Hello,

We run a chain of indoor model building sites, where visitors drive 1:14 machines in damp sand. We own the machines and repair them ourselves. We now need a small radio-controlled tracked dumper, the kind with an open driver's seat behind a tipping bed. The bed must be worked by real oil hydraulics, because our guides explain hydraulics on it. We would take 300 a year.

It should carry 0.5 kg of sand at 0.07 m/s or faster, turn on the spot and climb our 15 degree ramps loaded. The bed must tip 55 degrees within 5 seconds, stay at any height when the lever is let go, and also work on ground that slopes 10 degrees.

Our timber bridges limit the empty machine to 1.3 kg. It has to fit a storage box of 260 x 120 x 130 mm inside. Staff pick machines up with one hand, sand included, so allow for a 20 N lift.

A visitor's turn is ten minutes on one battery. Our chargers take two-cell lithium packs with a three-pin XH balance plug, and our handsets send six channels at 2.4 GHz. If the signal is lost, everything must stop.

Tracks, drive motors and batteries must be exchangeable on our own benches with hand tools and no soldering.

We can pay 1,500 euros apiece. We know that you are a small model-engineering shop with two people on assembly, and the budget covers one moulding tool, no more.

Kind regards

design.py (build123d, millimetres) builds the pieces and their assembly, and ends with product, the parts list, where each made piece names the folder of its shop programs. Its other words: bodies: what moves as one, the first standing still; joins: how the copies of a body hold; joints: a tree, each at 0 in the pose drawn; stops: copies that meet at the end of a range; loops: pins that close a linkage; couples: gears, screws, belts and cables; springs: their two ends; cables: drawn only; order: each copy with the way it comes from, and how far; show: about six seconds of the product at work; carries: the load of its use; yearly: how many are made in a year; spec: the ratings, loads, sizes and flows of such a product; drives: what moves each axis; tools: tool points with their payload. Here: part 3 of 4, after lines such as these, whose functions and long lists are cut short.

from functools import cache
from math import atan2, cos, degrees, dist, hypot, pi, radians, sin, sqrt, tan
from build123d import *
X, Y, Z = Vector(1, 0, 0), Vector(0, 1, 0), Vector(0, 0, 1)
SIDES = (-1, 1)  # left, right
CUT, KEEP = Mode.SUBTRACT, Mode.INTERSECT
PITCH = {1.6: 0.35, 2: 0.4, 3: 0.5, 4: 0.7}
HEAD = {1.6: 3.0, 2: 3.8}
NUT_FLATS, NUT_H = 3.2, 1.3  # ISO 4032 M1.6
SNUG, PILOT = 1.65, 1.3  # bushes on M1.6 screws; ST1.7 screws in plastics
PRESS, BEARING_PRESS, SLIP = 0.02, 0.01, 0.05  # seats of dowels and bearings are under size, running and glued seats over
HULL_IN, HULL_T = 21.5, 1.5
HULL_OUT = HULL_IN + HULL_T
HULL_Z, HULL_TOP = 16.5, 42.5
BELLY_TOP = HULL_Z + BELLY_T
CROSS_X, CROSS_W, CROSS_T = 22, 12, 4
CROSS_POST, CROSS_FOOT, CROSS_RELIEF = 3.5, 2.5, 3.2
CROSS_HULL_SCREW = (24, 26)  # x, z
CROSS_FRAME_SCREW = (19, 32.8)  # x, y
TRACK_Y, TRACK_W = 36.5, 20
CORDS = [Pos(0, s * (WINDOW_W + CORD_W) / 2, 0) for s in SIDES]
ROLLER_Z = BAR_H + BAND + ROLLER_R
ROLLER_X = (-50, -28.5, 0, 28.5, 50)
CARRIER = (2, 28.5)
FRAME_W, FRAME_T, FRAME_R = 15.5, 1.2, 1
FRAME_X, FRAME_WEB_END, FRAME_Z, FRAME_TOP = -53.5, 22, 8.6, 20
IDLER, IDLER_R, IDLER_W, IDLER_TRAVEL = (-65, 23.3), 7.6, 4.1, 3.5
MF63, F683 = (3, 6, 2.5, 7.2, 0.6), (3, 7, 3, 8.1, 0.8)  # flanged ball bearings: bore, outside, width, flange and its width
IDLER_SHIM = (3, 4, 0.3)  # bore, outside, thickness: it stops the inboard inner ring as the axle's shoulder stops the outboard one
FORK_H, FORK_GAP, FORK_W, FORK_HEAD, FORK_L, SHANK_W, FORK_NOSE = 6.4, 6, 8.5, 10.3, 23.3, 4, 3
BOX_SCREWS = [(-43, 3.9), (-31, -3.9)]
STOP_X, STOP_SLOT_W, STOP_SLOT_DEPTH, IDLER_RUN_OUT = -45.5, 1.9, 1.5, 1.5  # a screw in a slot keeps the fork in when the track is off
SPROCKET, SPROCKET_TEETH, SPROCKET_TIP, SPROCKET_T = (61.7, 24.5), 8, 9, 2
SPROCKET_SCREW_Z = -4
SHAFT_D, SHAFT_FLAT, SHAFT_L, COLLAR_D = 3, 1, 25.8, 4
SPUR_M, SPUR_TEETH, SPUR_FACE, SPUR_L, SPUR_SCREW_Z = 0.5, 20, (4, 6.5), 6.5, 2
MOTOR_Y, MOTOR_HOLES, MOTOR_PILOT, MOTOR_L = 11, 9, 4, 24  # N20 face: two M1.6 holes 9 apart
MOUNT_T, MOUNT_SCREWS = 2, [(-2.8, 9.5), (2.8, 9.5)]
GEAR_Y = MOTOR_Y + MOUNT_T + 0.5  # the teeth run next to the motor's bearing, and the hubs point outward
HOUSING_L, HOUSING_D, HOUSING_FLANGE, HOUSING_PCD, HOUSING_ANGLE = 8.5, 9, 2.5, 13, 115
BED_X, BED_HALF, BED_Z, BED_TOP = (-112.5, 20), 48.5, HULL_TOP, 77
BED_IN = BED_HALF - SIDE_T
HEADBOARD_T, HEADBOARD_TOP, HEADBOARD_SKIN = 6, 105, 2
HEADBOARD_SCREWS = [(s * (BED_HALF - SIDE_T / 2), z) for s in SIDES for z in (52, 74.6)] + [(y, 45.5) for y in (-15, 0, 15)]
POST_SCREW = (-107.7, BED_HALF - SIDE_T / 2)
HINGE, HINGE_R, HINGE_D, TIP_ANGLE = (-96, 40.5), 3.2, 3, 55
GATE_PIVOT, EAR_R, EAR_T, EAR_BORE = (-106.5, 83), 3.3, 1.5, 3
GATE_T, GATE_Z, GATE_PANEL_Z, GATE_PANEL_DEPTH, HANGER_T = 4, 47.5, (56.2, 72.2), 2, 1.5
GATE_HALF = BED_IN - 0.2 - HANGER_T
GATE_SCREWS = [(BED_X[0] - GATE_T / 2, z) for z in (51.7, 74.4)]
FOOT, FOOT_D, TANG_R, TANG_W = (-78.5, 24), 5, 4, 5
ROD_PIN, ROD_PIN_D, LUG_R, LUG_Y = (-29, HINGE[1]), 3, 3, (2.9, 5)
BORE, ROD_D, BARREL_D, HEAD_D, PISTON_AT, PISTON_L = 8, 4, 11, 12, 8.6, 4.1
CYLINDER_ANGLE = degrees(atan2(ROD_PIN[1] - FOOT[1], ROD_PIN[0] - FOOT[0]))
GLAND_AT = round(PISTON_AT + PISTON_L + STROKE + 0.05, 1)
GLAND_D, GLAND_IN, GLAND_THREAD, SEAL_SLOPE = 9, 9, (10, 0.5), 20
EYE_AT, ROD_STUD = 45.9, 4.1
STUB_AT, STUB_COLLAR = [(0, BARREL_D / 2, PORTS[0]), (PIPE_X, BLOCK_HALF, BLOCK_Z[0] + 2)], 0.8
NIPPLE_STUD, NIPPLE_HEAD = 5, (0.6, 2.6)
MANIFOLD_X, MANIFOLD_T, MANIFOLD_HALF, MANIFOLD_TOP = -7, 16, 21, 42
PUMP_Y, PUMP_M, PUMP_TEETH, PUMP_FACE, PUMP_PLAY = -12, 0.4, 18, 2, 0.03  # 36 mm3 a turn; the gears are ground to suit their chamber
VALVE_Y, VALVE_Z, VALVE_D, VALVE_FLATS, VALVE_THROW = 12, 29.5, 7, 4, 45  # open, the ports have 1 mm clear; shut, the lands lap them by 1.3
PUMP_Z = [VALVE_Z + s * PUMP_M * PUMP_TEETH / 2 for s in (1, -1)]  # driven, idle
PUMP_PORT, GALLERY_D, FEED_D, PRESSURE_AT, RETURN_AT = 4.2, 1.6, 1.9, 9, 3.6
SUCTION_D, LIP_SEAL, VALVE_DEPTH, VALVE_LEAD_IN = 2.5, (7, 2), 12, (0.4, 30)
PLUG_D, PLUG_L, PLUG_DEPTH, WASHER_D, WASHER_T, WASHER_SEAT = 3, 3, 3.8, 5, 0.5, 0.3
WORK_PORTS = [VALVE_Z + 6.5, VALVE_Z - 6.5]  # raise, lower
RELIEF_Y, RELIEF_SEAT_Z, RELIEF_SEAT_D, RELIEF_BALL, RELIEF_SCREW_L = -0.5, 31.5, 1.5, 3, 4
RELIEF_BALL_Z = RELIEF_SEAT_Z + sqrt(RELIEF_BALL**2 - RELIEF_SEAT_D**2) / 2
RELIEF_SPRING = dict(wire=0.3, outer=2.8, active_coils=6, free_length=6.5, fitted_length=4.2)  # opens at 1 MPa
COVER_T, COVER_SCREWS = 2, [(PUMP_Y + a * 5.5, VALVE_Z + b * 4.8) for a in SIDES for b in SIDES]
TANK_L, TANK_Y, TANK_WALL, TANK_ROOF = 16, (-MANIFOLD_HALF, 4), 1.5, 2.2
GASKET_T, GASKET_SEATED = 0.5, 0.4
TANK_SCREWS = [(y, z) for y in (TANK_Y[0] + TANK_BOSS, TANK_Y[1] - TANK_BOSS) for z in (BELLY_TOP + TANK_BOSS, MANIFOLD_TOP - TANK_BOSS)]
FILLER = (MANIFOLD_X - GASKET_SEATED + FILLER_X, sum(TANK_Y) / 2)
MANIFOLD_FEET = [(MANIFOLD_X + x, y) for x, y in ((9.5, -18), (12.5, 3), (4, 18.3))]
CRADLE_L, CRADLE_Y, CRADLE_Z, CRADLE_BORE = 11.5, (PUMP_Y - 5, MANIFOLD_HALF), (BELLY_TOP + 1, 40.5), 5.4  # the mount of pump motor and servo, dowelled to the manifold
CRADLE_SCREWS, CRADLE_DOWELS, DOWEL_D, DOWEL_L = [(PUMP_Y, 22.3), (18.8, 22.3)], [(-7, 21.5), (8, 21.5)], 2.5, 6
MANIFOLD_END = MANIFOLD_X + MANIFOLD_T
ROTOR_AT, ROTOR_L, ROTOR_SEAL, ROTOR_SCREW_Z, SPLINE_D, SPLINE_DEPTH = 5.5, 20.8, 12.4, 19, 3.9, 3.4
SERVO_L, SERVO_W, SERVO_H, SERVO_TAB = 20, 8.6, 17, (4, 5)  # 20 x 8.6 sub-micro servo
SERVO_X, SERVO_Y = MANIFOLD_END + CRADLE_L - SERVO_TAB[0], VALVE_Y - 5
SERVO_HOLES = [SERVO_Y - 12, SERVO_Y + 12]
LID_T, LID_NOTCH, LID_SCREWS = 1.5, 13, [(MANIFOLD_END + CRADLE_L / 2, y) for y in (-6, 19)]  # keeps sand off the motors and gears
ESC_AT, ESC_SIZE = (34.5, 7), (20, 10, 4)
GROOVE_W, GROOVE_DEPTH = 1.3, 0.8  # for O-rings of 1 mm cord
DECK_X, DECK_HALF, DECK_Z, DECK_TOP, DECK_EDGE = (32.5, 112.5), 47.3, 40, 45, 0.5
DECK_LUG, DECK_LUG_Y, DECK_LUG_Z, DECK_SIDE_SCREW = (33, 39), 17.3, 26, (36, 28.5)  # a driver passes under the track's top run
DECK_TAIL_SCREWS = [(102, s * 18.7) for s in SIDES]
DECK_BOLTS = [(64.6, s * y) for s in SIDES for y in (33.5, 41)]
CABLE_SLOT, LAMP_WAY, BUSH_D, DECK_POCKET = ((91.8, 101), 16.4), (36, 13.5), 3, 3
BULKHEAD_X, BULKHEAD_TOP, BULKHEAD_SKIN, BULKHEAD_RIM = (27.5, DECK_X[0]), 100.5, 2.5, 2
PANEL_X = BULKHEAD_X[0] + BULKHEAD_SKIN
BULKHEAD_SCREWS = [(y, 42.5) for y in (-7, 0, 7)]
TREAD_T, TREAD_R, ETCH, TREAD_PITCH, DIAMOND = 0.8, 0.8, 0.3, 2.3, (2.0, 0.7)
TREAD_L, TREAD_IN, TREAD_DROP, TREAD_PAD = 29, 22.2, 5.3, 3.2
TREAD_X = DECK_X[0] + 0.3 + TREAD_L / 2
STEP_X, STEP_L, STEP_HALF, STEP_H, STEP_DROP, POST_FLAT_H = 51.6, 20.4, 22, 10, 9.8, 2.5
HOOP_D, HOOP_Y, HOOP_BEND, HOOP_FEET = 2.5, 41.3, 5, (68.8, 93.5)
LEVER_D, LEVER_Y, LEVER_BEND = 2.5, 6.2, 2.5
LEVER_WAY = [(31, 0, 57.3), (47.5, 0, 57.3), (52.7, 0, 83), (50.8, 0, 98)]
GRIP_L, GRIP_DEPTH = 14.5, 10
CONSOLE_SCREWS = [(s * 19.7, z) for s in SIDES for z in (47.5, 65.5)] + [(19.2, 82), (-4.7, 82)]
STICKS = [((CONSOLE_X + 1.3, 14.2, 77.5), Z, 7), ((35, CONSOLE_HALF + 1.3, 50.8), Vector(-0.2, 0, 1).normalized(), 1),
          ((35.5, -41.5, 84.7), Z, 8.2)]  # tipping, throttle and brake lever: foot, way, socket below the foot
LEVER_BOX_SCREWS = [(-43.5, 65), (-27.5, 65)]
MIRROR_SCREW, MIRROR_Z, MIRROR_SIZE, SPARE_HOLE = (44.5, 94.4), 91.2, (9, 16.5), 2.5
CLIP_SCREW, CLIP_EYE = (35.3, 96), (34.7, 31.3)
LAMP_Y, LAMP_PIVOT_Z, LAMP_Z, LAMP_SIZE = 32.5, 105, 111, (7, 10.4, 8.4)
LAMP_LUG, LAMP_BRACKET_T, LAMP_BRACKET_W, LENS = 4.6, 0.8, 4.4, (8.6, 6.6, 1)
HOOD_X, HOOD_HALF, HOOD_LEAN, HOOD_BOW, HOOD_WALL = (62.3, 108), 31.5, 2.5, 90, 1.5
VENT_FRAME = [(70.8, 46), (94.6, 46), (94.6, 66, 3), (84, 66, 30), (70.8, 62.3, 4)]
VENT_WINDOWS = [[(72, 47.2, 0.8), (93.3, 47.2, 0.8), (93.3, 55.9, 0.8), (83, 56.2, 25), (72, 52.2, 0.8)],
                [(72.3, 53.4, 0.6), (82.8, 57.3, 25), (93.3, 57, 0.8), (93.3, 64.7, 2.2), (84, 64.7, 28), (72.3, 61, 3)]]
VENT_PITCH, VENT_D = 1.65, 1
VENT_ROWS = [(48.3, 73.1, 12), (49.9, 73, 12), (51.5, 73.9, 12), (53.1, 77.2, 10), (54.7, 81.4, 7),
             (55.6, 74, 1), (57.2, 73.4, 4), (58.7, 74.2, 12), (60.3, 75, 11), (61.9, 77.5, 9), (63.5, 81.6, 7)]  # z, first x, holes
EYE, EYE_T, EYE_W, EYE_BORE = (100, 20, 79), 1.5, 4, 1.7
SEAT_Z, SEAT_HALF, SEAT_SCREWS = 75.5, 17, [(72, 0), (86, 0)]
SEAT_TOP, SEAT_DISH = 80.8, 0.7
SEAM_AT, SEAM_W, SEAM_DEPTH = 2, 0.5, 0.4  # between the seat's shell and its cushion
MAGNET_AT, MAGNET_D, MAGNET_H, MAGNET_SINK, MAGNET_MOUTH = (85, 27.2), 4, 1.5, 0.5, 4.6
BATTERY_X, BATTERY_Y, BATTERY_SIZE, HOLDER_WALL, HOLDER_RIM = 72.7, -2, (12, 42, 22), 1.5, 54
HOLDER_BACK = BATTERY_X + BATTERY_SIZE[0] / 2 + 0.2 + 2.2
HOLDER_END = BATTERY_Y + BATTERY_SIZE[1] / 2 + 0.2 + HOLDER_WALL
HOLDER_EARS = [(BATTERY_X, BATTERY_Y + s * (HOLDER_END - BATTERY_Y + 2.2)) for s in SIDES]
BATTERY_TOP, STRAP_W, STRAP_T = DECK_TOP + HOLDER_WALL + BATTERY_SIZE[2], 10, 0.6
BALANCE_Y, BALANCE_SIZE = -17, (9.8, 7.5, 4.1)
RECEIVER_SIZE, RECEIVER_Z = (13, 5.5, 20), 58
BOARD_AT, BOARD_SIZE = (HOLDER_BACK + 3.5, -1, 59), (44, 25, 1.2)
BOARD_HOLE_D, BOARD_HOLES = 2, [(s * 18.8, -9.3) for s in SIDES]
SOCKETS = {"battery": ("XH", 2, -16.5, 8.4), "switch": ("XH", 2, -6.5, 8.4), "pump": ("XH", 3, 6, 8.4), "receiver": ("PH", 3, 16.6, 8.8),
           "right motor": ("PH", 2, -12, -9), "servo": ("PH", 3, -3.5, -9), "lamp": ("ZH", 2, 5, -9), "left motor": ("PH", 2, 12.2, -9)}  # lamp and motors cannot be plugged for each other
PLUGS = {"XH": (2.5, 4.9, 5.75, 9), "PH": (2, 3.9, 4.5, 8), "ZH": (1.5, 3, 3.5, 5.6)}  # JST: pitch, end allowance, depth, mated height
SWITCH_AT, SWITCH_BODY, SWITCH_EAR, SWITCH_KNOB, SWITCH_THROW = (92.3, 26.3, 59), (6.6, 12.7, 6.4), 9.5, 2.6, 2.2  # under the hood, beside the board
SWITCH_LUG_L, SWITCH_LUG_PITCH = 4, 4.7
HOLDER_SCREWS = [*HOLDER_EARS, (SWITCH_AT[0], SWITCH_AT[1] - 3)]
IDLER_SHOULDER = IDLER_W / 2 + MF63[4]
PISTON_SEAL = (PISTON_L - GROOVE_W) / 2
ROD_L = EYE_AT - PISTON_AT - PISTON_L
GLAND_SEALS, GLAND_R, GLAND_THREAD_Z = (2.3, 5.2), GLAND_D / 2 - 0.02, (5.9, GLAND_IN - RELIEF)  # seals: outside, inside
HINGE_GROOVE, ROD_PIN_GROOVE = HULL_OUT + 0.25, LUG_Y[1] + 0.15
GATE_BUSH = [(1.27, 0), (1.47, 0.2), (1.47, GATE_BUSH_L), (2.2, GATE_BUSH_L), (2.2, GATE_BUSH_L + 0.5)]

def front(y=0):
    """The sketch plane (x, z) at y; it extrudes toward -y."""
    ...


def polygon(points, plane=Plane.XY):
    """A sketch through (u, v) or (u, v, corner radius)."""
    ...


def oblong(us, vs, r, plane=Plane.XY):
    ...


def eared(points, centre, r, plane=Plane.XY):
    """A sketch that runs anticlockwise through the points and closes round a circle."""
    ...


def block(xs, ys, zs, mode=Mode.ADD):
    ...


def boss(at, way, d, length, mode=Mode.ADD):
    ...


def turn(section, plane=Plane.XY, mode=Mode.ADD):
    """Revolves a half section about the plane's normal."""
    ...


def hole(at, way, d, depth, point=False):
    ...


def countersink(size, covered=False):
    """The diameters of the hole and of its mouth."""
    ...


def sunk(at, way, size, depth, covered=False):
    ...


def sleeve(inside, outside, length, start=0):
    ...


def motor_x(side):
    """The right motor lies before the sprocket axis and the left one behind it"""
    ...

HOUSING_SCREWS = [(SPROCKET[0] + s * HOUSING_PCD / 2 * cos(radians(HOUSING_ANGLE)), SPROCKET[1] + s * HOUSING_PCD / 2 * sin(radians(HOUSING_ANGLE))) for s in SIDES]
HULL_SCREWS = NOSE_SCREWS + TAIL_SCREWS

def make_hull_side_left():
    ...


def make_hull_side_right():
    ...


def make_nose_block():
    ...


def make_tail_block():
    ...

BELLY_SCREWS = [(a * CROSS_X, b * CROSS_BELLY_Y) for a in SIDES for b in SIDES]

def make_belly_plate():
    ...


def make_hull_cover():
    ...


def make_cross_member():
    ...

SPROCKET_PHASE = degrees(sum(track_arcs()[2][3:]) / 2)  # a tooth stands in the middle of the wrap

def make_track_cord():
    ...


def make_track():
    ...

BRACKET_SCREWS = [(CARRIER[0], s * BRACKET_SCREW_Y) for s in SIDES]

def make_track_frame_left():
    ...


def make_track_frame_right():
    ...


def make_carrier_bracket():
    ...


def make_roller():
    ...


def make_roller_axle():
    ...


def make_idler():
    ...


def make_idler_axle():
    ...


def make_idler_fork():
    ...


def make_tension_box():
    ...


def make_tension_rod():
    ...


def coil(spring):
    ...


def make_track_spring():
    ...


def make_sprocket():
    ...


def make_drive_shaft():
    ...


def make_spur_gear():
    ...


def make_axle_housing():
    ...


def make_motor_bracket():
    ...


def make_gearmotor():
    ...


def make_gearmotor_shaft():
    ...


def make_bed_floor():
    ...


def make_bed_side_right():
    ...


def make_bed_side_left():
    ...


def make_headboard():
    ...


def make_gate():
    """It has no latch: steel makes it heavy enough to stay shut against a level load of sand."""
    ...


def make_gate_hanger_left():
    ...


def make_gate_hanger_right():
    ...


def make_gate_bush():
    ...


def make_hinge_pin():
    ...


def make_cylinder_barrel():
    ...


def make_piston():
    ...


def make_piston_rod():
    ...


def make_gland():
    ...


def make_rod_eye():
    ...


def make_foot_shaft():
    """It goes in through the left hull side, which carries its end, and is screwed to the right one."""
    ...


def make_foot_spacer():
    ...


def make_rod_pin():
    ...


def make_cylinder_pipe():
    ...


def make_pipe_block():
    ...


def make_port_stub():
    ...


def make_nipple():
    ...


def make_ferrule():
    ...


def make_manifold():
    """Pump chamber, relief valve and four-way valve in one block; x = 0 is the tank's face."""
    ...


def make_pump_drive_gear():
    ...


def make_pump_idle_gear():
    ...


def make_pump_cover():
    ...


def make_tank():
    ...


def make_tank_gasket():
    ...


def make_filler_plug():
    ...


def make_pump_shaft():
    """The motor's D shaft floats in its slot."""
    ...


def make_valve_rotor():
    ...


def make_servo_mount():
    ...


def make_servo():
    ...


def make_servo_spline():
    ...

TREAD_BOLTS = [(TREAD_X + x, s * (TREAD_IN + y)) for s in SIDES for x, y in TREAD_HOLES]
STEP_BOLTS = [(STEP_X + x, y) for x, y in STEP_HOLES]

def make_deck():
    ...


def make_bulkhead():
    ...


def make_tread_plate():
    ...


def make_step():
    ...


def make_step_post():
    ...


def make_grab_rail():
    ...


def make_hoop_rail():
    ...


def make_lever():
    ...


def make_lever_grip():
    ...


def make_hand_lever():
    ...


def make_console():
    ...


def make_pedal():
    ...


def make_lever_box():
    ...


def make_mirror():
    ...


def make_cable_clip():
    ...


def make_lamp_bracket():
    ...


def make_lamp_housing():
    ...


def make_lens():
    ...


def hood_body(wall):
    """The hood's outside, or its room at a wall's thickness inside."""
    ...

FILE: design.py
def make_hood():
    pad = ((64, 95), (-SEAT_HALF - 0.3, SEAT_HALF + 0.3))
    with BuildPart() as hood:
        add(hood_body(0))
        with BuildPart(mode=CUT):
            add(hood_body(HOOD_WALL))
            block(*[(a - HOOD_WALL, b + HOOD_WALL) for a, b in pad], (SEAT_Z - 2.5, SEAT_Z + 5), CUT)  # a shelf under the seat
        block(*pad, (SEAT_Z, SEAT_Z + 5), CUT)
        for x, y in SEAT_SCREWS:
            boss((x, y, SEAT_Z), -Z, 6, 2.5)
            sunk((x, y, SEAT_Z - 2.5), Z, 1.6, 2.5)
        for s in SIDES:
            extrude(polygon(VENT_FRAME, front(s * (HOOD_HALF - 0.5))), 1, dir=s * Y)
            for window in VENT_WINDOWS:
                extrude(polygon(window, front(s * (HOOD_HALF - 0.2))), 1, dir=s * Y, mode=CUT)
            block((EYE[0] - 3.2, EYE[0] + 3.2), (s * (EYE[1] - 2), s * (EYE[1] + 2)), (72.5, 75.8))
            block((EYE[0] - EYE_W / 2 - 0.05, EYE[0] + EYE_W / 2 + 0.05), (s * (EYE[1] - EYE_T / 2 - 0.05), s * (EYE[1] + EYE_T / 2 + 0.05)), (EYE[2] - 5.5, EYE[2]), CUT)
            boss((MAGNET_AT[0], s * MAGNET_AT[1], DECK_TOP), Z, 6.2, 2.4)
            hole((MAGNET_AT[0], s * MAGNET_AT[1], DECK_TOP), Z, MAGNET_D + SLIP, MAGNET_H - MAGNET_SINK)
        with BuildSketch(front()):
            with Locations(*[(x + k * VENT_PITCH, z) for z, x, count in VENT_ROWS for k in range(count)]):
                Circle(VENT_D / 2)
        extrude(amount=HOOD_HALF + 1, both=True, mode=CUT)
    return hood.part


def make_lifting_eye():
    with BuildPart() as eye:
        extrude(eared([(-EYE_W / 2, -5.5), (EYE_W / 2, -5.5)], (0, 0), EYE_W / 2), EYE_T / 2, both=True)
        hole((0, 0, -EYE_T / 2), Z, EYE_BORE, EYE_T)
    return eye.part


SEAT_SECTION = [(62.5, SEAT_Z, 2.4), (93.8, SEAT_Z, 4), (102.8, 101.3, 2.1), (98.6, 103.2, 2.1), (93, 93, 25), (90.5, SEAT_TOP, 5.5), (62.5, SEAT_TOP, 2.4)]


def seat_body(inset):
    section = polygon(SEAT_SECTION, front()).face()
    with BuildPart() as body:
        extrude(Face(section.outer_wire().offset_2d(-inset)) if inset else section, SEAT_HALF - inset, dir=Y, both=True)
        fillet(body.faces().filter_by(Axis.Y).edges(), 1.9 - inset)
    return body.part


def seat_shell(t):
    """All that lies under or behind a line at t from the seat's underside and back."""
    (x0, z0, _), (x1, _, r), (x2, z2, _) = SEAT_SECTION[:3]
    lean, top = atan2(x2 - x1, z2 - z0), z2 + 5
    back = lambda z: x1 + (z - z0) * tan(lean) - t / cos(lean)
    return polygon([(x0 - 1, z0), (x2 + 5, z0), (x2 + 5, top), (back(top), top), (back(z0 + t), z0 + t, r - t), (x0 - 1, z0 + t)], front())


def make_seat():
    dish = [(60, SEAT_TOP + 3), (60, SEAT_TOP - SEAT_DISH), (91.1, SEAT_TOP - SEAT_DISH, 6.2), (93.7, 92.8, 25.7), (100.3, 104.8), (88, 104.8), (85, SEAT_TOP + 3)]
    with BuildPart() as seat:
        add(seat_body(0))
        with BuildPart(mode=CUT):
            extrude(seat_shell(SEAM_AT + SEAM_W), SEAT_HALF + 1, both=True)
            extrude(seat_shell(SEAM_AT), SEAT_HALF + 1, both=True, mode=CUT)
            add(seat_body(SEAM_DEPTH), mode=CUT)
        rim = [(x - 0.9, z + 0.9, *r) for x, z, *r in dish]
        loft([polygon(points, front(y)).face() for points, y in ((rim, 1.5 - SEAT_HALF), (dish, 6 - SEAT_HALF), (dish, SEAT_HALF - 6), (rim, SEAT_HALF - 1.5))], ruled=True, mode=CUT)
        for x, y in SEAT_SCREWS:
            hole((x, y, SEAT_Z), Z, PILOT, 3.7)
    return seat.part


# ---------------------------------------------------------------- electrics
BOARD_PLANE = Plane(BOARD_AT, Y, X)
SWITCH_PLANE = Plane(SWITCH_AT, X, -Y)
SWITCH_SCREWS = [SWITCH_PLANE.from_local_coords((0, s * SWITCH_EAR, -HOLDER_WALL)) for s in SIDES]


def make_battery_holder():
    (dx, dy, dz), w = BATTERY_SIZE, HOLDER_WALL
    xs, ys = (BATTERY_X - dx / 2 - 0.2, BATTERY_X + dx / 2 + 0.2), (BATTERY_Y - dy / 2 - 0.2, BATTERY_Y + dy / 2 + 0.2)
    with BuildPart() as holder:
        block((xs[0] - w, HOLDER_BACK), (ys[0] - w, HOLDER_END), (DECK_TOP, HOLDER_RIM))
        block((xs[0] + 1, HOLDER_BACK), (ys[1], HOLDER_END), (HOLDER_RIM, 66))
        block((xs[1], HOLDER_BACK), (ys[0], HOLDER_END), (HOLDER_RIM, 66))
        block(xs, ys, (DECK_TOP + w, 70), CUT)
        for (x, y), s in zip(HOLDER_EARS, SIDES):
            block((x - 4, x + 4), (y - s * 2.5, y + s * 2.6), (DECK_TOP, DECK_TOP + w))
        for u, v in BOARD_HOLES:
            at = BOARD_PLANE.from_local_coords((u, v))
            boss(at, -X, 5, BOARD_AT[0] - HOLDER_BACK + 0.5)
            hole(at, -X, PILOT, 4.2)
        (x0, x1), half = CABLE_SLOT  # a tongue lines the deck's slot for the leads
        extrude(oblong((xs[1] - 3, x1 + 0.5), (-half - 0.5, half + 0.5), 3.7, Plane.XY.offset(DECK_TOP)), 1, dir=Z)
        for inset, mode in ((0.3, Mode.ADD), (1.1, CUT)):
            extrude(oblong((x0 + inset, x1 - inset), (inset - half, half - inset), 3.2 - inset, Plane.XY.offset(DECK_TOP + 1)), 0.7 + DECK_TOP - DECK_Z, dir=-Z, mode=mode)
        for u in (-10, 10):  # rests behind the plugs
            boss(BOARD_PLANE.from_local_coords((u, 3.5)), -X, 3, BOARD_AT[0] - HOLDER_BACK + 0.5)
        x, y, z = SWITCH_AT  # a wall for the main switch, on a foot of its own
        post = (x - SWITCH_BODY[0] / 2 - 0.5, x + SWITCH_BODY[0] / 2 + 0.5)
        block(post, (y, y + w), (DECK_TOP, z + SWITCH_EAR + 3))
        block(post, (y - 5, y), (DECK_TOP, DECK_TOP + w))
        block(post, (half - 0.5, y), (DECK_TOP, DECK_TOP + 1))
        extrude(oblong(*[(-size / 2 - 0.3, size / 2 + 0.3) for size in (SWITCH_KNOB, SWITCH_KNOB + SWITCH_THROW)], 0.6, SWITCH_PLANE), w, dir=Y, mode=CUT)
        for at in SWITCH_SCREWS:
            sunk(at, -Y, 2, w)
        for x, y in HOLDER_SCREWS:
            sunk((x, y, DECK_TOP + w), -Z, 2, w)
        strap = [BATTERY_Y + s * (STRAP_W / 2 + 0.3) for s in SIDES]  # the strap passes under the pack and the back wall
        block((xs[0] - w, HOLDER_BACK + w), strap, (DECK_TOP, DECK_TOP + w), CUT)
        block((xs[0] - w, xs[0]), strap, (DECK_TOP, HOLDER_RIM), CUT)
    return holder.part


def make_battery_strap():
    """It holds the pack down; opened, its end lifts the pack out."""
    x0, z0 = BATTERY_X - BATTERY_SIZE[0] / 2, DECK_TOP + HOLDER_WALL
    with BuildPart() as strap:
        for t, mode in ((STRAP_T, Mode.ADD), (0, CUT)):
            loop = [(x0 - t, z0 - t, 2 + t), (HOLDER_BACK + t, z0 - t), (HOLDER_BACK + t, BATTERY_TOP + t, 2.4 + t), (x0 - t, BATTERY_TOP + t, 2 + t)]
            extrude(polygon(loop, front()), STRAP_W / 2, both=True, mode=mode)
        block((x0 + 2, HOLDER_BACK - 2.4), (-STRAP_W / 2, STRAP_W / 2), (BATTERY_TOP + STRAP_T, BATTERY_TOP + 2 * STRAP_T))
    return strap.part


def make_control_board():
    with BuildPart() as board:
        with BuildSketch():
            Rectangle(*BOARD_SIZE[:2])
            with Locations(*BOARD_HOLES):
                Circle(BOARD_HOLE_D / 2, mode=CUT)
        extrude(amount=BOARD_SIZE[2])
    return board.part


def wrapped(size, r):
    with BuildPart() as unit:
        Box(*size)
        fillet(unit.edges().filter_by(Axis.Y), r)
    return unit.part


def plug(kind, pins):
    pitch, ends, depth, height = PLUGS[kind]
    half = ((pins - 1) * pitch + ends) / 2
    with BuildPart() as socket:
        block((-half, half), (-depth / 2, depth / 2), (0, height - 2))
        block((0.6 - half, half - 0.6), (0.7 - depth / 2, depth / 2 - 0.7), (0, height))
    return socket.part


def make_main_switch():
    (w, length, h), reach = SWITCH_BODY, (SWITCH_KNOB + SWITCH_THROW) / 2
    with BuildPart() as switch:
        block((-w / 2, w / 2), (-length / 2, length / 2), (0, h))
        block((-w / 2, w / 2), (-SWITCH_EAR - 2.5, SWITCH_EAR + 2.5), (0, 2))
        block((-SWITCH_KNOB / 2 - 0.05, SWITCH_KNOB / 2 + 0.05), (-reach, reach), (0, 3), CUT)
        for s in SIDES:
            hole((0, s * SWITCH_EAR, 0), Z, 2, 2)
            block((-1, 1), [s * SWITCH_LUG_PITCH / 2 + b * 0.3 for b in SIDES], (h, h + SWITCH_LUG_L))
    return switch.part


def make_switch_knob():
    with BuildPart() as knob:
        block((-SWITCH_KNOB / 2, SWITCH_KNOB / 2), (-SWITCH_KNOB / 2, SWITCH_KNOB / 2), (-3, 2.95))
    return knob.part


def make_cable_bush():
    with BuildPart() as bush:
        under = DECK_Z - DECK_TOP
        turn([(1.3, under - 0.6), (1.75, under), (BUSH_D / 2 + 0.04, under), (BUSH_D / 2 + 0.04, 0), (2.2, 0), (2.2, 0.6)])
        hole((0, 0, 0.6), -Z, 2, 7)
    return bush.part


def make_led_module():
    with BuildPart() as led:
        block((-3.5, 3.5), (-2.6, 2.6), (0, 1))
        block((-1.75, 1.75), (-1.4, 1.4), (1, 1.8))
    return led.part


# ---------------------------------------------------------------- standard parts
def cap_screw(size, length):
    head, key = {1.6: (3, 1.5), 2: (3.8, 1.5)}[size]
    with BuildPart() as screw:
        turn([(0.38 * size, -length), (size / 2, 0.12 * size - length), (size / 2, 0), (head / 2, 0), (head / 2, 0.9 * size), (head / 2 - 0.1 * size, size)])
        with BuildSketch(Plane.XY.offset(size)):
            RegularPolygon(key / 2, 6, major_radius=False)
        extrude(amount=-0.55 * size, mode=CUT)
    return screw.part


def cross(z, size):
    for long, wide in ((0.5 * size, 0.12 * size), (0.12 * size, 0.5 * size)):
        block((-long, long), (-wide, wide), (z - 0.3 * size, z), CUT)


def sunk_screw(size, length, shank=None, covered=False):
    r, head, mouth = (shank or size) / 2, HEAD[size] / 2, countersink(size, covered)[1] / 2
    with BuildPart() as screw:
        turn([(0.75 * r, -length), (r, 0.25 * r - length), (r, r - mouth), (head, head - mouth)] + [(head, 0)] * covered)
        cross(0, size)
    return screw.part


def pan_screw(size, length, head, height, tip):
    with BuildPart() as screw:
        turn([(tip / 2, -length), (size / 2, (size - tip) * 0.9 - length), (size / 2, 0), (head / 2, 0), (head / 2, height / 2), (0.32 * head, height)])
        cross(height, size)
    return screw.part


def set_screw(size, length):
    with BuildPart() as screw:
        turn([(0.38 * size, -length), (size / 2, 0.12 * size - length), (size / 2, 0)])
        with BuildSketch():
            RegularPolygon(0.23 * size, 6, major_radius=False)
        extrude(amount=-1.2, mode=CUT)
    return screw.part


def hexagon(flats, height):
    with BuildSketch() as sketch:
        RegularPolygon(flats / 2, 6, major_radius=False)
    extrude(sketch.sketch, height)


def make_model_bolt():
    with BuildPart() as bolt:
        hexagon(2.5, 1.1)
        turn([(0.6, -4), (0.8, -3.8), (0.8, 0)])
    return bolt.part


def make_nut():
    with BuildPart() as nut:
        hexagon(NUT_FLATS, NUT_H)
        hole((0, 0, 0), Z, 1.6, NUT_H)
    return nut.part


def e_clip(groove, outside, t):
    with BuildPart() as clip:
        add(sleeve(groove, outside, t))
        extrude(polygon([(0, -0.42 * groove), (groove / 2, -0.42 * groove), (outside, -outside / 2), (outside, outside / 2), (groove / 2, 0.42 * groove), (0, 0.42 * groove)]), t, dir=Z, mode=CUT)
    return clip.part


def o_ring(inside):
    with BuildPart() as ring:
        Torus(inside / 2 + 0.5, 0.5)
    return ring.part


def inner_ring(bearing):
    return sleeve(bearing[0], bearing[0] + 1.1, bearing[2], -bearing[2])


def outer_ring(bearing):
    """The flange's outer face lies on z = 0."""
    inside, outside, width, flange, lip = bearing
    with BuildPart() as ring:
        turn([(outside / 2, -width), (outside / 2, -lip), (flange / 2, -lip), (flange / 2, 0)])
        hole((0, 0, 0), -Z, inside + 1.2, width)
    return ring.part


def dowel(d, length):
    with BuildPart() as pin:
        turn([(d / 2 - 0.2, 0), (d / 2, 0.2), (d / 2, length - 0.2), (d / 2 - 0.2, length)])
    return pin.part


def make_ball():
    with BuildPart() as ball:
        Sphere(RELIEF_BALL / 2)
    return ball.part


def make_relief_spring():
    return coil(RELIEF_SPRING)


# ---------------------------------------------------------------- the toy driver, a prop
ELBOW, WRIST = Vector(74, 14.5, 103), Vector(57.5, 8.5, 97)


def limb(a, b, ra, rb):
    a, b = Vector(a), Vector(b)
    length = (b - a).length
    with BuildSketch(Plane(a, (plane := Plane(a, z_dir=b - a)).x_dir, -plane.y_dir)) as sketch:
        with BuildLine():
            RadiusArc((0, -ra), (ra, 0), -ra)
            Line((ra, 0), (rb, length))
            RadiusArc((rb, length), (0, length + rb), -rb)
            Line((0, length + rb), (0, -ra))
        make_face()
    revolve(sketch.sketch, Axis(a, b - a))


def trunk(rows):
    """A smooth body through level ellipses (z, x, half depth, half width)."""
    return Solid.make_loft([Wire(Edge.make_ellipse(a, b, Plane((x, 0, z)))) for z, x, a, b in rows])


def make_driver_legs():
    with BuildPart() as legs:
        add(trunk([(SEAT_TOP - 1, 78, 5.5, 7.5), (85, 78.5, 7.4, 10.8), (91, 78.5, 7, 10.2), (96, 78, 6.2, 8.8)]))
        for s in SIDES:
            limb((77, s * 5.6, 85.2), (58.5, s * 10.5, 84.7), 5.5, 4.8)
            limb((57.2, s * 10.8, 84), (54.5, s * 13, 61.5), 4.1, 3)
            limb((55, s * 13, 58.9), (47, s * 13, 58.4), 2.9, 2.4)
        block((61.5, 95), (-SEAT_HALF, SEAT_HALF), (SEAT_Z, SEAT_TOP - SEAT_DISH), CUT)
    return legs.part


def make_driver_shirt():
    with BuildPart() as shirt:
        add(trunk([(96, 78, 6.5, 9.2), (103, 78, 6.9, 9.8), (111, 79, 7.6, 11.5), (117, 80.5, 6.2, 11.8), (120.5, 80.5, 4.8, 7), (122.5, 80.3, 4.4, 4.6)]))
        for s in SIDES:
            limb((83, s * 12.5, 114.8), (ELBOW.X + 1.5, s * ELBOW.Y, ELBOW.Z + 1), 4.7, 4.1)
        for s in SIDES:
            with Locations(forearm_place(s)):
                Box(9, 9, 9, align=(Align.CENTER, Align.CENTER, Align.MIN), mode=CUT)
    return shirt.part


def forearm_place(side):
    a, b = (Vector(p.X, side * p.Y, p.Z) for p in (ELBOW, WRIST))
    return Plane(a + (b - a).normalized(), z_dir=b - a).location


def make_driver_arm():
    with BuildPart() as arm:
        with BuildSketch(Plane.XZ):
            with BuildLine():
                Spline((3, 0), (3.1, 4), (2.1, 13), (2.8, 17), (2, 19.6), (0, 20.3))
                Polyline((0, 20.3), (0, 0), (3, 0))
            make_face()
        revolve(axis=Axis.Z)
    return arm.part


SKULL = [(122.5, 79.6, 3.6, 3.6), (124.5, 78, 5.4, 4), (127.5, 78.2, 6.2, 5), (131, 78.6, 6.6, 5.5), (134.5, 78.8, 6.4, 5.4), (137, 78.8, 5, 4.2)]
HAIR = [(127.5, 79.6, 5.4, 4.8), (131, 79, 6.9, 5.9), (134.5, 78.8, 7.1, 6), (137.3, 78.8, 6, 5), (138.8, 79, 3.8, 3.1), (139.4, 79, 1.2, 1)]
HAIRLINE = Plane((79, 0, 132.2), Y, (0.5, 0, 1))


def make_driver_head():
    with BuildPart() as head:
        add(trunk(SKULL))
        split(bisect_by=HAIRLINE, keep=Keep.BOTTOM)
        limb((72.9, 0, 131.2), (72, 0, 128.8), 0.7, 1.1)  # nose
        for s in SIDES:
            limb((79.2, s * 5.3, 130), (78.9, s * 5, 128.5), 1.1, 0.8)  # ears
    return head.part


def make_driver_hair():
    with BuildPart() as hair:
        add(trunk(HAIR))
        split(bisect_by=HAIRLINE)
    return hair.part


# ---------------------------------------------------------------- places
def seat(at, up, x_dir=None):
    """A round piece or a screw at a point, with its z along up."""
    return Plane(origin=at, x_dir=x_dir, z_dir=up).location


def outward(side, x, y, z, angle=0):
    """On one side of the vehicle, z pointing outward, and x turned by angle from +x toward +z."""
    return seat((x, side * y, z), side * Y, (cos(radians(angle)), 0, sin(radians(angle))))


WHEELS = [(x, ROLLER_Z) for x in ROLLER_X] + [CARRIER]
CYLINDER = Location((FOOT[0], 0, FOOT[1]), (0, 90 - CYLINDER_ANGLE, 0))
PUMP_MOTOR = seat((MANIFOLD_END + CRADLE_L, PUMP_Y, PUMP_Z[0]), -X, Z)
ROTOR = seat((MANIFOLD_X, VALVE_Y, VALVE_Z), X, Y)
SPUR_STEP = 360 / SPUR_TEETH
SHAFT_ANGLE = SPROCKET_PHASE + 360 / SPROCKET_TEETH  # the set screws face up
PINION_ANGLE = 270 + (SPUR_STEP / 2 - SHAFT_ANGLE - 90) % SPUR_STEP  # a gap faces the tooth of the shaft's gear
STUBS = [CYLINDER * seat(at, Y) for at in STUB_AT]
NIPPLES = [seat((MANIFOLD_X + WASHER_SEAT - WASHER_T, VALVE_Y, z), -X, Y) for z in WORK_PORTS]
BARBS = [place * Pos(0, 0, z) for places, z in ((STUBS, STUB_COLLAR), (NIPPLES, NIPPLE_HEAD[1])) for place in places]
LEVER_UP = (Vector(LEVER_WAY[-1]) - Vector(LEVER_WAY[-2])).normalized()
LAMP_X = PANEL_X + 0.5
BATTERY_Z = BATTERY_TOP - BATTERY_SIZE[2] / 2
BALANCE_AT = Vector(BATTERY_X, BALANCE_Y, BATTERY_TOP + BALANCE_SIZE[2] / 2)
RECEIVER_AT = (HOLDER_BACK - RECEIVER_SIZE[0] / 2, HOLDER_END + RECEIVER_SIZE[1] / 2, RECEIVER_Z)


def on_board(u, v):
    return BOARD_PLANE.location * Pos(u, v, BOARD_SIZE[2])


def plugs(kind, pins):
    part = plug(kind, pins)
    return [on_board(u, v) * part for k, n, u, v in SOCKETS.values() if (k, n) == (kind, pins)]


def copies(part, places):
    return [place * part for place in places]


if __name__ == "__main__":
    cap_16x4, cap_16x5, sunk_2x5, sunk_2x6, sunk_16x5, sunk_16x10 = cap_screw(1.6, 4), cap_screw(1.6, 5), sunk_screw(2, 5), sunk_screw(2, 6), sunk_screw(1.6, 5), sunk_screw(1.6, 10)
    sunk_16x4, sunk_2x4 = sunk_screw(1.6, 4), sunk_screw(2, 4)
    grub, tapping, bolt, nut, magnet = set_screw(2, 3), sunk_screw(1.6, 6, 1.7), make_model_bolt(), make_nut(), dowel(MAGNET_D, MAGNET_H)
    shafts = [outward(s, SPROCKET[0], GEAR_Y, SPROCKET[1], SHAFT_ANGLE) for s in SIDES]
    spurs = [place * Pos(0, 0, SPUR_L) * Rot(180, 0, 0) for place in shafts + [outward(s, motor_x(s), GEAR_Y, SPROCKET[1], PINION_ANGLE) for s in SIDES]]
    sprockets = [outward(s, SPROCKET[0], TRACK_Y, SPROCKET[1], SHAFT_ANGLE) for s in SIDES]
    shaft_bearings = [seat((SPROCKET[0], s * (HULL_IN + y), SPROCKET[1]), s * b * Y) for s in SIDES for y, b in zip((0, HOUSING_L), SIDES)]
    idler_bearings = [seat((IDLER[0], s * (TRACK_Y + b * IDLER_SHOULDER), IDLER[1]), s * b * Y) for s in SIDES for b in SIDES]
    rollers = [outward(s, x, TRACK_Y, z) for s in SIDES for x, z in WHEELS]
    tracks = [Pos(0, s * TRACK_Y, 0) for s in SIDES]
    tensioners = [seat((IDLER[0] + FORK_L, s * TRACK_Y, IDLER[1]), X) for s in SIDES]
    assembly = Compound(children=[
        Pos(0, HULL_T / 2 - HULL_OUT, 0) * make_hull_side_left(),  # Hull side left-1
        Pos(0, HULL_OUT - HULL_T / 2, 0) * make_hull_side_right(),  # Hull side right-1
        Location() * make_nose_block(),  # Nose block-1
        Location() * make_tail_block(),  # Tail block-1
        Pos(0, 0, HULL_Z) * make_belly_plate(),  # Belly plate-1
        Pos(0, 0, CRADLE_Z[1]) * make_hull_cover(),  # Hull cover-1
        *copies(sunk_16x4, [Pos(x, y, CRADLE_Z[1] + LID_T) for x, y in LID_SCREWS]),  # Hull cover screw
        *copies(make_cross_member(), [Rot(0, 0, a) * Pos(CROSS_X, 0, 0) for a in (180, 0)]),  # Cross member
        *copies(sunk_2x6, [outward(s, x, HULL_OUT, z) for s in SIDES for x, z in HULL_SCREWS]),  # Hull screw
        *copies(sunk_screw(2, 5, covered=True), [Pos(x, y, BELLY_TOP) for x, y in BELLY_SCREWS]),  # Belly screw
        *copies(cap_16x5, [outward(s, a * CROSS_HULL_SCREW[0], HULL_OUT + CROSS_POST, CROSS_HULL_SCREW[1]) for s in SIDES for a in SIDES]),  # Cross member screw
        *copies(make_track(), tracks),  # Track
        *copies(make_track_cord(), [place * cord for place in tracks for cord in CORDS]),  # Track cord
        tracks[0] * make_track_frame_left(),  # Track frame left-1
        tracks[1] * make_track_frame_right(),  # Track frame right-1
        *copies(cap_screw(2, 4), [seat((a * CROSS_FRAME_SCREW[0], s * CROSS_FRAME_SCREW[1], FRAME_TOP - FRAME_T), -Z) for s in SIDES for a in SIDES]),  # Frame screw
        *copies(make_roller(), rollers),  # Roller
        *copies(make_roller_axle(), rollers),  # Roller axle
        *copies(cap_16x4, [outward(b, x, b * s * TRACK_Y + FRAME_W / 2, z) for s in SIDES for b in SIDES for x, z in WHEELS]),  # Axle screw
        *copies(make_carrier_bracket(), [place * Pos(CARRIER[0], 0, FRAME_TOP) for place in tracks]),  # Carrier bracket
        *copies(cap_16x4, [place * Pos(x, y, FRAME_TOP + FRAME_T) for place in tracks for x, y in BRACKET_SCREWS]),  # Bracket screw
        *copies(nut, [place * Pos(x, y, FRAME_TOP - FRAME_T - NUT_H) for place in tracks for x, y in BRACKET_SCREWS]),  # Bracket nut
        *copies(make_tension_box(), tracks),  # Tension box
        *copies(cap_16x4, [place * seat((x, y, FRAME_TOP - FRAME_T), -Z) for place in tracks for x, y in BOX_SCREWS]),  # Box screw
        *copies(make_idler_fork(), [place * Pos(IDLER[0], 0, IDLER[1]) for place in tracks]),  # Idler fork
        *copies(cap_screw(1.6, 2.5), [place * seat((STOP_X, 0, FRAME_TOP - FRAME_T), -Z) for place in tracks]),  # Stop screw
        *copies(make_tension_rod(), tensioners),  # Tension rod
        *copies(make_track_spring(), tensioners),  # Track spring
        *copies(make_idler(), [outward(s, IDLER[0], TRACK_Y, IDLER[1]) for s in SIDES]),  # Idler
        *copies(make_idler_axle(), [outward(s, IDLER[0], TRACK_Y, IDLER[1]) for s in SIDES]),  # Idler axle
        *copies(inner_ring(MF63), idler_bearings),  # Idler bearing inner
        *copies(outer_ring(MF63), idler_bearings),  # Idler bearing outer
        *copies(sleeve(*IDLER_SHIM), [outward(s, IDLER[0], TRACK_Y - IDLER_SHOULDER - IDLER_SHIM[2], IDLER[1]) for s in SIDES]),  # Idler shim
        *copies(cap_screw(1.6, 10), [outward(s, IDLER[0], TRACK_Y + FORK_W / 2, IDLER[1]) for s in SIDES]),  # Idler screw
        *copies(nut, [outward(s, IDLER[0], TRACK_Y - FORK_W / 2 - NUT_H, IDLER[1]) for s in SIDES]),  # Idler nut
        *copies(make_sprocket(), sprockets),  # Sprocket
        *copies(make_drive_shaft(), shafts),  # Drive shaft
        *copies(make_spur_gear(), spurs),  # Spur gear
        *copies(grub, [place * seat((SHAFT_FLAT + 3, 0, z), X) for group, z in ((spurs, SPUR_SCREW_Z), (sprockets, SPROCKET_SCREW_Z)) for place in group]),  # Set screw
        *copies(make_axle_housing(), [outward(s, SPROCKET[0], HULL_IN, SPROCKET[1], HOUSING_ANGLE) for s in SIDES]),  # Axle housing
        *copies(sunk_16x4, [seat((x, s * HULL_IN, z), -s * Y) for s in SIDES for x, z in HOUSING_SCREWS]),  # Housing screw
        *copies(inner_ring(F683), shaft_bearings),  # Shaft bearing inner
        *copies(outer_ring(F683), shaft_bearings),  # Shaft bearing outer
        *copies(make_motor_bracket(), [Location((motor_x(s), s * MOTOR_Y, SPROCKET[1]), (0, 0, 90 - 90 * s)) for s in SIDES]),  # Motor bracket
        *copies(sunk_16x5, [outward(s, motor_x(s) + x, HULL_OUT, SPROCKET[1] + z) for s in SIDES for x, z in MOUNT_SCREWS]),  # Motor bracket screw
        *copies(make_gearmotor(), [outward(s, motor_x(s), MOTOR_Y, SPROCKET[1], 90) for s in SIDES]),  # Gearmotor
        *copies(make_gearmotor_shaft(), [outward(s, motor_x(s), MOTOR_Y, SPROCKET[1], PINION_ANGLE) for s in SIDES]),  # Gearmotor shaft
        *copies(sunk_16x4, [outward(s, motor_x(s), MOTOR_Y + MOUNT_T, SPROCKET[1] + b * MOTOR_HOLES / 2) for s in SIDES for b in SIDES]),  # Gearmotor screw
        Location() * make_bed_floor(),  # Bed floor-1
        Pos(0, -BED_IN, 0) * make_bed_side_left(),  # Bed side left-1
        Pos(0, BED_IN, 0) * make_bed_side_right(),  # Bed side right-1

        Pos(BED_X[1], 0, 0) * make_headboard(),  # Headboard-1
        *copies(sunk_16x10, [seat((BED_X[1] + HEADBOARD_T, y, z), X) for y, z in HEADBOARD_SCREWS]),  # Headboard screw
        *copies(sunk_16x10, [seat((POST_SCREW[0], s * POST_SCREW[1], BED_Z), -Z) for s in SIDES]),  # Post screw
        outward(1, HINGE[0], 0, HINGE[1]) * make_hinge_pin(),  # Hinge pin-1
        *copies(e_clip(2.3, 6, 0.6), [outward(s, HINGE[0], HINGE_GROOVE, HINGE[1], 90) for s in SIDES]),  # Hinge clip
        Location() * make_gate(),  # Gate-1
        Pos(0, -GATE_HALF - HANGER_T / 2, 0) * make_gate_hanger_left(),  # Gate hanger left-1
        Pos(0, GATE_HALF + HANGER_T / 2, 0) * make_gate_hanger_right(),  # Gate hanger right-1
        *copies(sunk_16x5, [outward(s, x, GATE_HALF + HANGER_T, z) for s in SIDES for x, z in GATE_SCREWS]),  # Hanger screw
        *copies(make_gate_bush(), [outward(s, GATE_PIVOT[0], GATE_HALF + HANGER_T, GATE_PIVOT[1]) for s in SIDES]),  # Gate bush
        *copies(cap_screw(1.6, 6), [outward(s, GATE_PIVOT[0], GATE_HALF + HANGER_T + GATE_BUSH[-1][1], GATE_PIVOT[1]) for s in SIDES]),  # Gate pivot screw
        *copies(nut, [outward(s, GATE_PIVOT[0], GATE_HALF - NUT_H, GATE_PIVOT[1]) for s in SIDES]),  # Gate nut
        outward(1, FOOT[0], 0, FOOT[1]) * make_foot_shaft(),  # Foot shaft-1
        outward(1, FOOT[0], 0, FOOT[1]) * make_foot_spacer(),  # Foot spacer-1
        outward(1, FOOT[0], HULL_OUT, FOOT[1]) * sunk_2x6,  # Cylinder screw-1
        CYLINDER * make_cylinder_barrel(),  # Cylinder barrel-1
        CYLINDER * make_cylinder_pipe(),  # Cylinder pipe-1
        CYLINDER * make_pipe_block(),  # Pipe block-1
        *copies(make_port_stub(), STUBS),  # Port stub
        CYLINDER * Pos(0, 0, GLAND_AT) * make_gland(),  # Gland-1
        CYLINDER * Pos(0, 0, PISTON_AT) * make_piston(),  # Piston-1
        CYLINDER * Pos(0, 0, EYE_AT - ROD_L / 2) * make_piston_rod(),  # Piston rod-1
        CYLINDER * Pos(0, 0, EYE_AT) * make_rod_eye(),  # Rod eye-1
        CYLINDER * Pos(0, 0, PISTON_AT + PISTON_SEAL + GROOVE_W / 2) * o_ring(BORE - 2),  # Piston seal-1
        CYLINDER * Pos(0, 0, GLAND_AT + GLAND_SEALS[0] + GROOVE_W / 2) * o_ring(GLAND_D - 2),  # Gland seal-1
        CYLINDER * Pos(0, 0, GLAND_AT + GLAND_SEALS[1] + GROOVE_W / 2) * o_ring(ROD_D),  # Rod seal-1
        outward(1, ROD_PIN[0], 0, ROD_PIN[1]) * make_rod_pin(),  # Rod pin-1
        *copies(e_clip(2.3, 6, 0.6), [outward(s, ROD_PIN[0], ROD_PIN_GROOVE, ROD_PIN[1], 90) for s in SIDES]),  # Rod clip
        *copies(make_ferrule(), BARBS),  # Ferrule
        *copies(make_nipple(), NIPPLES),  # Nipple
        *copies(sleeve(3, WASHER_D, WASHER_T, -WASHER_T), NIPPLES),  # Nipple washer
        Pos(MANIFOLD_X, 0, 0) * make_manifold(),  # Manifold-1
        *copies(sunk_2x5, [seat((x, y, HULL_Z), -Z) for x, y in MANIFOLD_FEET]),  # Foot screw
        *copies(set_screw(PLUG_D, PLUG_L), [*[seat((MANIFOLD_X + x, MANIFOLD_HALF, VALVE_Z), Y) for x in (PRESSURE_AT, RETURN_AT)], Pos(MANIFOLD_X + PRESSURE_AT, VALVE_Y, MANIFOLD_TOP)]),  # Gallery plug
        Pos(MANIFOLD_X + PRESSURE_AT, RELIEF_Y, RELIEF_BALL_Z) * make_ball(),  # Relief ball-1
        Pos(MANIFOLD_X + PRESSURE_AT, RELIEF_Y, MANIFOLD_TOP - RELIEF_SCREW_L - RELIEF_SPRING["fitted_length"]) * make_relief_spring(),  # Relief spring-1
        Pos(MANIFOLD_X + PRESSURE_AT, RELIEF_Y, MANIFOLD_TOP) * set_screw(4, RELIEF_SCREW_L),  # Relief screw-1
        seat((MANIFOLD_X + PUMP_PLAY / 2, PUMP_Y, PUMP_Z[0]), X, Y) * make_pump_drive_gear(),  # Pump drive gear-1
        seat((MANIFOLD_X + PUMP_PLAY / 2, PUMP_Y, PUMP_Z[1]), X, Z) * make_pump_idle_gear(),  # Pump idle gear-1
        seat((MANIFOLD_X + 0.05, PUMP_Y, PUMP_Z[1]), X) * dowel(SHAFT_D, 8),  # Pump pin-1
        Pos(MANIFOLD_X - COVER_T, 0, 0) * make_pump_cover(),  # Pump cover-1
        *copies(cap_16x5, [seat((MANIFOLD_X - COVER_T, y, z), -X) for y, z in COVER_SCREWS]),  # Cover screw
        Pos(MANIFOLD_X, 0, 0) * make_tank_gasket(),  # Tank gasket-1
        Pos(MANIFOLD_X - GASKET_SEATED, 0, 0) * make_tank(),  # Tank-1
        *copies(cap_screw(2, 20), [seat((MANIFOLD_X - GASKET_SEATED - TANK_L, y, z), -X) for y, z in TANK_SCREWS]),  # Tank screw
        Pos(*FILLER, MANIFOLD_TOP) * make_filler_plug(),  # Filler plug-1
        Pos(*FILLER, MANIFOLD_TOP - GROOVE_W / 2) * o_ring(3),  # Filler seal-1
        seat((MANIFOLD_END, PUMP_Y, PUMP_Z[0]), -X) * sleeve(SHAFT_D, LIP_SEAL[0] + 0.1, LIP_SEAL[1]),  # Shaft seal-1
        seat((MANIFOLD_X, PUMP_Y, PUMP_Z[0]), X, Y) * make_pump_shaft(),  # Pump shaft-1
        PUMP_MOTOR * make_gearmotor(),  # Pump stator-1
        PUMP_MOTOR * Rot(0, 0, 90) * make_gearmotor_shaft(),  # Pump rotor-1
        *copies(sunk_screw(1.6, 14, covered=True), [PUMP_MOTOR * Pos(s * MOTOR_HOLES / 2, 0, CRADLE_L) for s in SIDES]),  # Pump motor screw
        ROTOR * make_valve_rotor(),  # Valve rotor-1
        ROTOR * Pos(0, 0, ROTOR_SEAL + GROOVE_W / 2) * o_ring(VALVE_D - 2),  # Valve seal-1
        ROTOR * seat((0, SPLINE_D / 2 + 3, ROTOR_SCREW_Z), Y) * grub,  # Rotor screw-1
        Pos(SERVO_X, 0, 0) * make_servo(),  # Servo-1
        seat((SERVO_X, VALVE_Y, VALVE_Z), X) * make_servo_spline(),  # Servo spline-1
        Pos(MANIFOLD_END, 0, 0) * make_servo_mount(),  # Servo mount-1
        *copies(dowel(DOWEL_D, DOWEL_L), [seat((MANIFOLD_END - DOWEL_L / 2, y, z), X) for y, z in CRADLE_DOWELS]),  # Mount dowel
        *copies(cap_screw(2, 16), [seat((MANIFOLD_END + CRADLE_L, y, z), X) for y, z in CRADLE_SCREWS]),  # Mount screw
        *copies(cap_16x4, [seat((SERVO_X + SERVO_TAB[1], y, VALVE_Z), X) for y in SERVO_HOLES]),  # Servo screw
        Pos(*ESC_AT, BELLY_TOP + ESC_SIZE[2] / 2) * wrapped(ESC_SIZE, 1),  # Pump controller-1
        Location() * make_deck(),  # Deck-1
        *copies(sunk_2x5, [outward(s, DECK_SIDE_SCREW[0], HULL_OUT, DECK_SIDE_SCREW[1]) for s in SIDES]),  # Deck side screw
        *copies(sunk_screw(2, 8), [Pos(x, y, DECK_TOP) for x, y in DECK_TAIL_SCREWS]),  # Deck screw
        Pos(*LAMP_WAY, DECK_TOP) * make_cable_bush(),  # Cable bush-1
        Location() * make_bulkhead(),  # Bulkhead-1
        *copies(sunk_screw(2, 10), [seat((BULKHEAD_X[0], y, z), -X) for y, z in BULKHEAD_SCREWS]),  # Bulkhead screw
        *copies(make_tread_plate(), [Location((TREAD_X, s * TREAD_IN, DECK_TOP), (0, 0, 90 - 90 * s)) for s in SIDES]),  # Tread plate
        Pos(STEP_X, 0, DECK_TOP + STEP_H) * make_step(),  # Step-1
        *copies(make_step_post(), [Pos(x, y, DECK_TOP) for x, y in STEP_BOLTS]),  # Step post
        *copies(bolt, [Pos(x, y, DECK_TOP + z) for group, z in ((TREAD_BOLTS, TREAD_T), (STEP_BOLTS, STEP_H + TREAD_T), (DECK_BOLTS, 0)) for x, y in group]),  # Model bolt
        Location() * make_grab_rail(),  # Grab rail-1
        *copies(make_hoop_rail(), [Pos(0, s * HOOP_Y, 0) for s in SIDES]),  # Hoop rail
        Location() * make_console(),  # Console-1
        *copies(make_lever(), [Pos(0, s * LEVER_Y, 0) for s in SIDES]),  # Lever
        *copies(make_lever_grip(), [seat(Vector(LEVER_WAY[-1]) + s * LEVER_Y * Y - GRIP_DEPTH * LEVER_UP, LEVER_UP) for s in SIDES]),  # Lever grip
        *copies(make_hand_lever(), [seat(foot, way) for foot, way, _ in STICKS]),  # Hand lever
        Location() * make_pedal(),  # Pedal-1
        Location() * make_lever_box(),  # Lever box-1
        Location() * make_mirror(),  # Mirror-1
        *copies(tapping, [seat((BULKHEAD_X[0], y, z), -X) for y, z in [*CONSOLE_SCREWS, *LEVER_BOX_SCREWS, MIRROR_SCREW]]),  # Trim screw
        Location() * make_cable_clip(),  # Cable clip-1
        seat((BULKHEAD_X[1] + 1.2, *CLIP_SCREW), X) * pan_screw(1.6, 5, 3.2, 1.3, 1.3),  # Clip screw-1
        Pos(PANEL_X, LAMP_Y, BULKHEAD_TOP) * make_lamp_bracket(),  # Lamp bracket-1
        Pos(PANEL_X, LAMP_Y, BULKHEAD_TOP + LAMP_BRACKET_T) * cap_16x4,  # Lamp foot screw-1
        Pos(LAMP_X, LAMP_Y, LAMP_Z) * make_lamp_housing(),  # Lamp housing-1
        outward(1, PANEL_X, LAMP_Y + LAMP_LUG / 2 + LAMP_BRACKET_T, LAMP_PIVOT_Z) * cap_screw(1.6, 8),  # Lamp pivot screw-1
        outward(1, PANEL_X, LAMP_Y - LAMP_LUG / 2 - LAMP_BRACKET_T - NUT_H, LAMP_PIVOT_Z) * nut,  # Lamp nut-1
        seat((LAMP_X + 1, LAMP_Y, LAMP_Z), -X, Y) * make_led_module(),  # Work light-1
        seat((LAMP_X - LAMP_SIZE[0] / 2, LAMP_Y, LAMP_Z), X, Y) * make_lens(),  # Lens-1
        Location() * make_hood(),  # Hood-1
        *copies(make_lifting_eye(), [outward(-1, EYE[0], -s * EYE[1], EYE[2]) for s in SIDES]),  # Lifting eye
        *copies(magnet, [Pos(MAGNET_AT[0], s * MAGNET_AT[1], DECK_TOP - MAGNET_SINK - z) for z in (MAGNET_H, 0) for s in SIDES]),  # Magnet
        Location() * make_seat(),  # Seat-1
        *copies(tapping, [seat((x, y, SEAT_Z - 2.5), -Z) for x, y in SEAT_SCREWS]),  # Seat screw
        Location() * make_battery_holder(),  # Battery holder-1
        *copies(sunk_2x4, [Pos(x, y, DECK_TOP + HOLDER_WALL) for x, y in HOLDER_SCREWS]),  # Holder screw
        Pos(BATTERY_X, BATTERY_Y, BATTERY_Z) * wrapped(BATTERY_SIZE, 2),  # Battery-1
        Pos(0, BATTERY_Y, 0) * make_battery_strap(),  # Battery strap-1
        Pos(BALANCE_AT) * wrapped(BALANCE_SIZE, 0.4),  # Balance plug-1
        Pos(RECEIVER_AT) * wrapped(RECEIVER_SIZE, 1),  # Receiver-1
        BOARD_PLANE.location * make_control_board(),  # Control board-1
        *copies(pan_screw(1.7, 5, 3.2, 1.4, 0.3), [on_board(u, v) for u, v in BOARD_HOLES]),  # Board screw
        SWITCH_PLANE.location * make_main_switch(),  # Main switch-1
        SWITCH_PLANE.location * Pos(0, -SWITCH_THROW / 2, 0) * make_switch_knob(),  # Switch knob-1
        *copies(sunk_2x4, [seat(at, Y) for at in SWITCH_SCREWS]),  # Switch screw
        *plugs("XH", 2),  # Power plug
        *plugs("XH", 3),  # Pump plug
        *plugs("PH", 2),  # Two-pin plug
        *plugs("PH", 3),  # Three-pin plug
        *plugs("ZH", 2),  # Lamp plug
        Location() * make_driver_legs(),  # Driver legs-1
        Location() * make_driver_shirt(),  # Driver body-1
        *copies(make_driver_arm(), [forearm_place(s) for s in SIDES]),  # Driver arm
        Location() * make_driver_head(),  # Driver head-1
        Location() * make_driver_hair(),  # Driver hair-1
    ])


# ---------------------------------------------------------------- product
ALU, SHEET_ALU, SHEET, STEEL, BRASS, STAINLESS = "aluminium 6061-T6", "aluminium 5052-H32", "steel DC01", "free-cutting steel 11SMnPb30", "brass C360", "stainless steel 303"
WHITE, BLACK, BLUED, RED = "white paint", "black paint", "blackened steel", "#c0281e plastic"
MADE = [
    (ALU, WHITE, ["Bed floor", "Bed side left", "Bed side right", "Headboard", "Bulkhead"]),
    (ALU, BLACK, ["Nose block", "Tail block", "Cross member", "Tension box", "Idler fork", "Axle housing", "Deck", "Lever grip", "Pedal"]),
    (ALU, "aluminium", ["Motor bracket", "Manifold", "Tank", "Servo mount"]),
    (SHEET_ALU, WHITE, ["Lifting eye"]),
    (SHEET_ALU, BLACK, ["Belly plate", "Hull cover"]),
    (SHEET, WHITE, ["Gate hanger left", "Gate hanger right"]),
    (SHEET, BLACK, ["Hull side left", "Hull side right", "Track frame left", "Track frame right", "Carrier bracket", "Tread plate", "Step"]),
    ("stainless steel 304", "stainless steel", ["Lamp bracket"]),
    ("stainless steel 304", WHITE, ["Grab rail"]),  # hard-drawn wire
    ("stainless steel 304", BLACK, ["Hoop rail", "Lever", "Hand lever"]),
    (STEEL, WHITE, ["Gate"]),
    (STEEL, BLUED, ["Roller", "Idler", "Sprocket"]),
    ("steel C45", BLUED, ["Foot shaft"]),
    ("steel C45", "steel", ["Pump drive gear", "Pump idle gear"]),
    (STAINLESS, "stainless steel", ["Drive shaft", "Pump shaft", "Tension rod", "Hinge pin", "Rod pin", "Piston rod", "Gate bush", "Idler axle"]),
    (BRASS, "brass", ["Roller axle", "Spur gear", "Cylinder barrel", "Piston", "Gland", "Rod eye", "Pipe block", "Port stub", "Nipple", "Ferrule", "Valve rotor", "Filler plug", "Step post"]),
    ("brass C260", "brass", ["Pump cover", "Foot spacer"]),
    ("copper", "copper", ["Cylinder pipe"]),
    ("spring steel", BLUED, ["Track spring"]),
    ("stainless steel 304", "stainless steel", ["Relief spring"]),
    ("rubber NR", "#26272b rubber", ["Track"]),
    ("rubber NBR", "black rubber", ["Tank gasket"]),
    ("resin", WHITE, ["Hood"]),
    ("resin", BLACK, ["Seat", "Console", "Lever box", "Mirror", "Cable clip"]),
    ("PA12", BLACK, ["Lamp housing"]),
    ("PA12", "dark grey plastic", ["Battery holder"]),
    ("acrylic", "clear", ["Lens"]),
    ("FR4", "green plastic", ["Control board"]),
]


def thread(d, start, end, male=True, pitch=None):
    return {"male": male, "d": d, "pitch": pitch or PITCH[d], "from": list(start), "to": list(end)}


def countersunk(size, length, finish=BLUED, covered=False):
    _, mouth = countersink(size, covered)
    return {"bought": f"ISO7046 M{size}x{length} countersunk screw", "material": "steel", "finish": finish, "threads": [thread(size, (0, 0, (size - mouth) / 2), (0, 0, -length))]}


def stock(name, finish=BLUED):
    return {"bought": name, "finish": finish}


def unit(name, material, finish, grams, **more):
    return {"bought": name, "material": material, "finish": finish, "grams": grams, **more}


GEARMOTOR = "N20 geared DC motor 6 V 210:1, 150 rpm, 0.29 N m and 1.6 A at stall"
PUMP_DRIVE = "N20 geared DC motor 6 V 30:1, 1000 rpm, 0.056 N m and 1.6 A at stall"
MOTOR_THREADS = [thread(1.6, (s * MOTOR_HOLES / 2, 0, 0), (s * MOTOR_HOLES / 2, 0, -2.8), False) for s in SIDES]
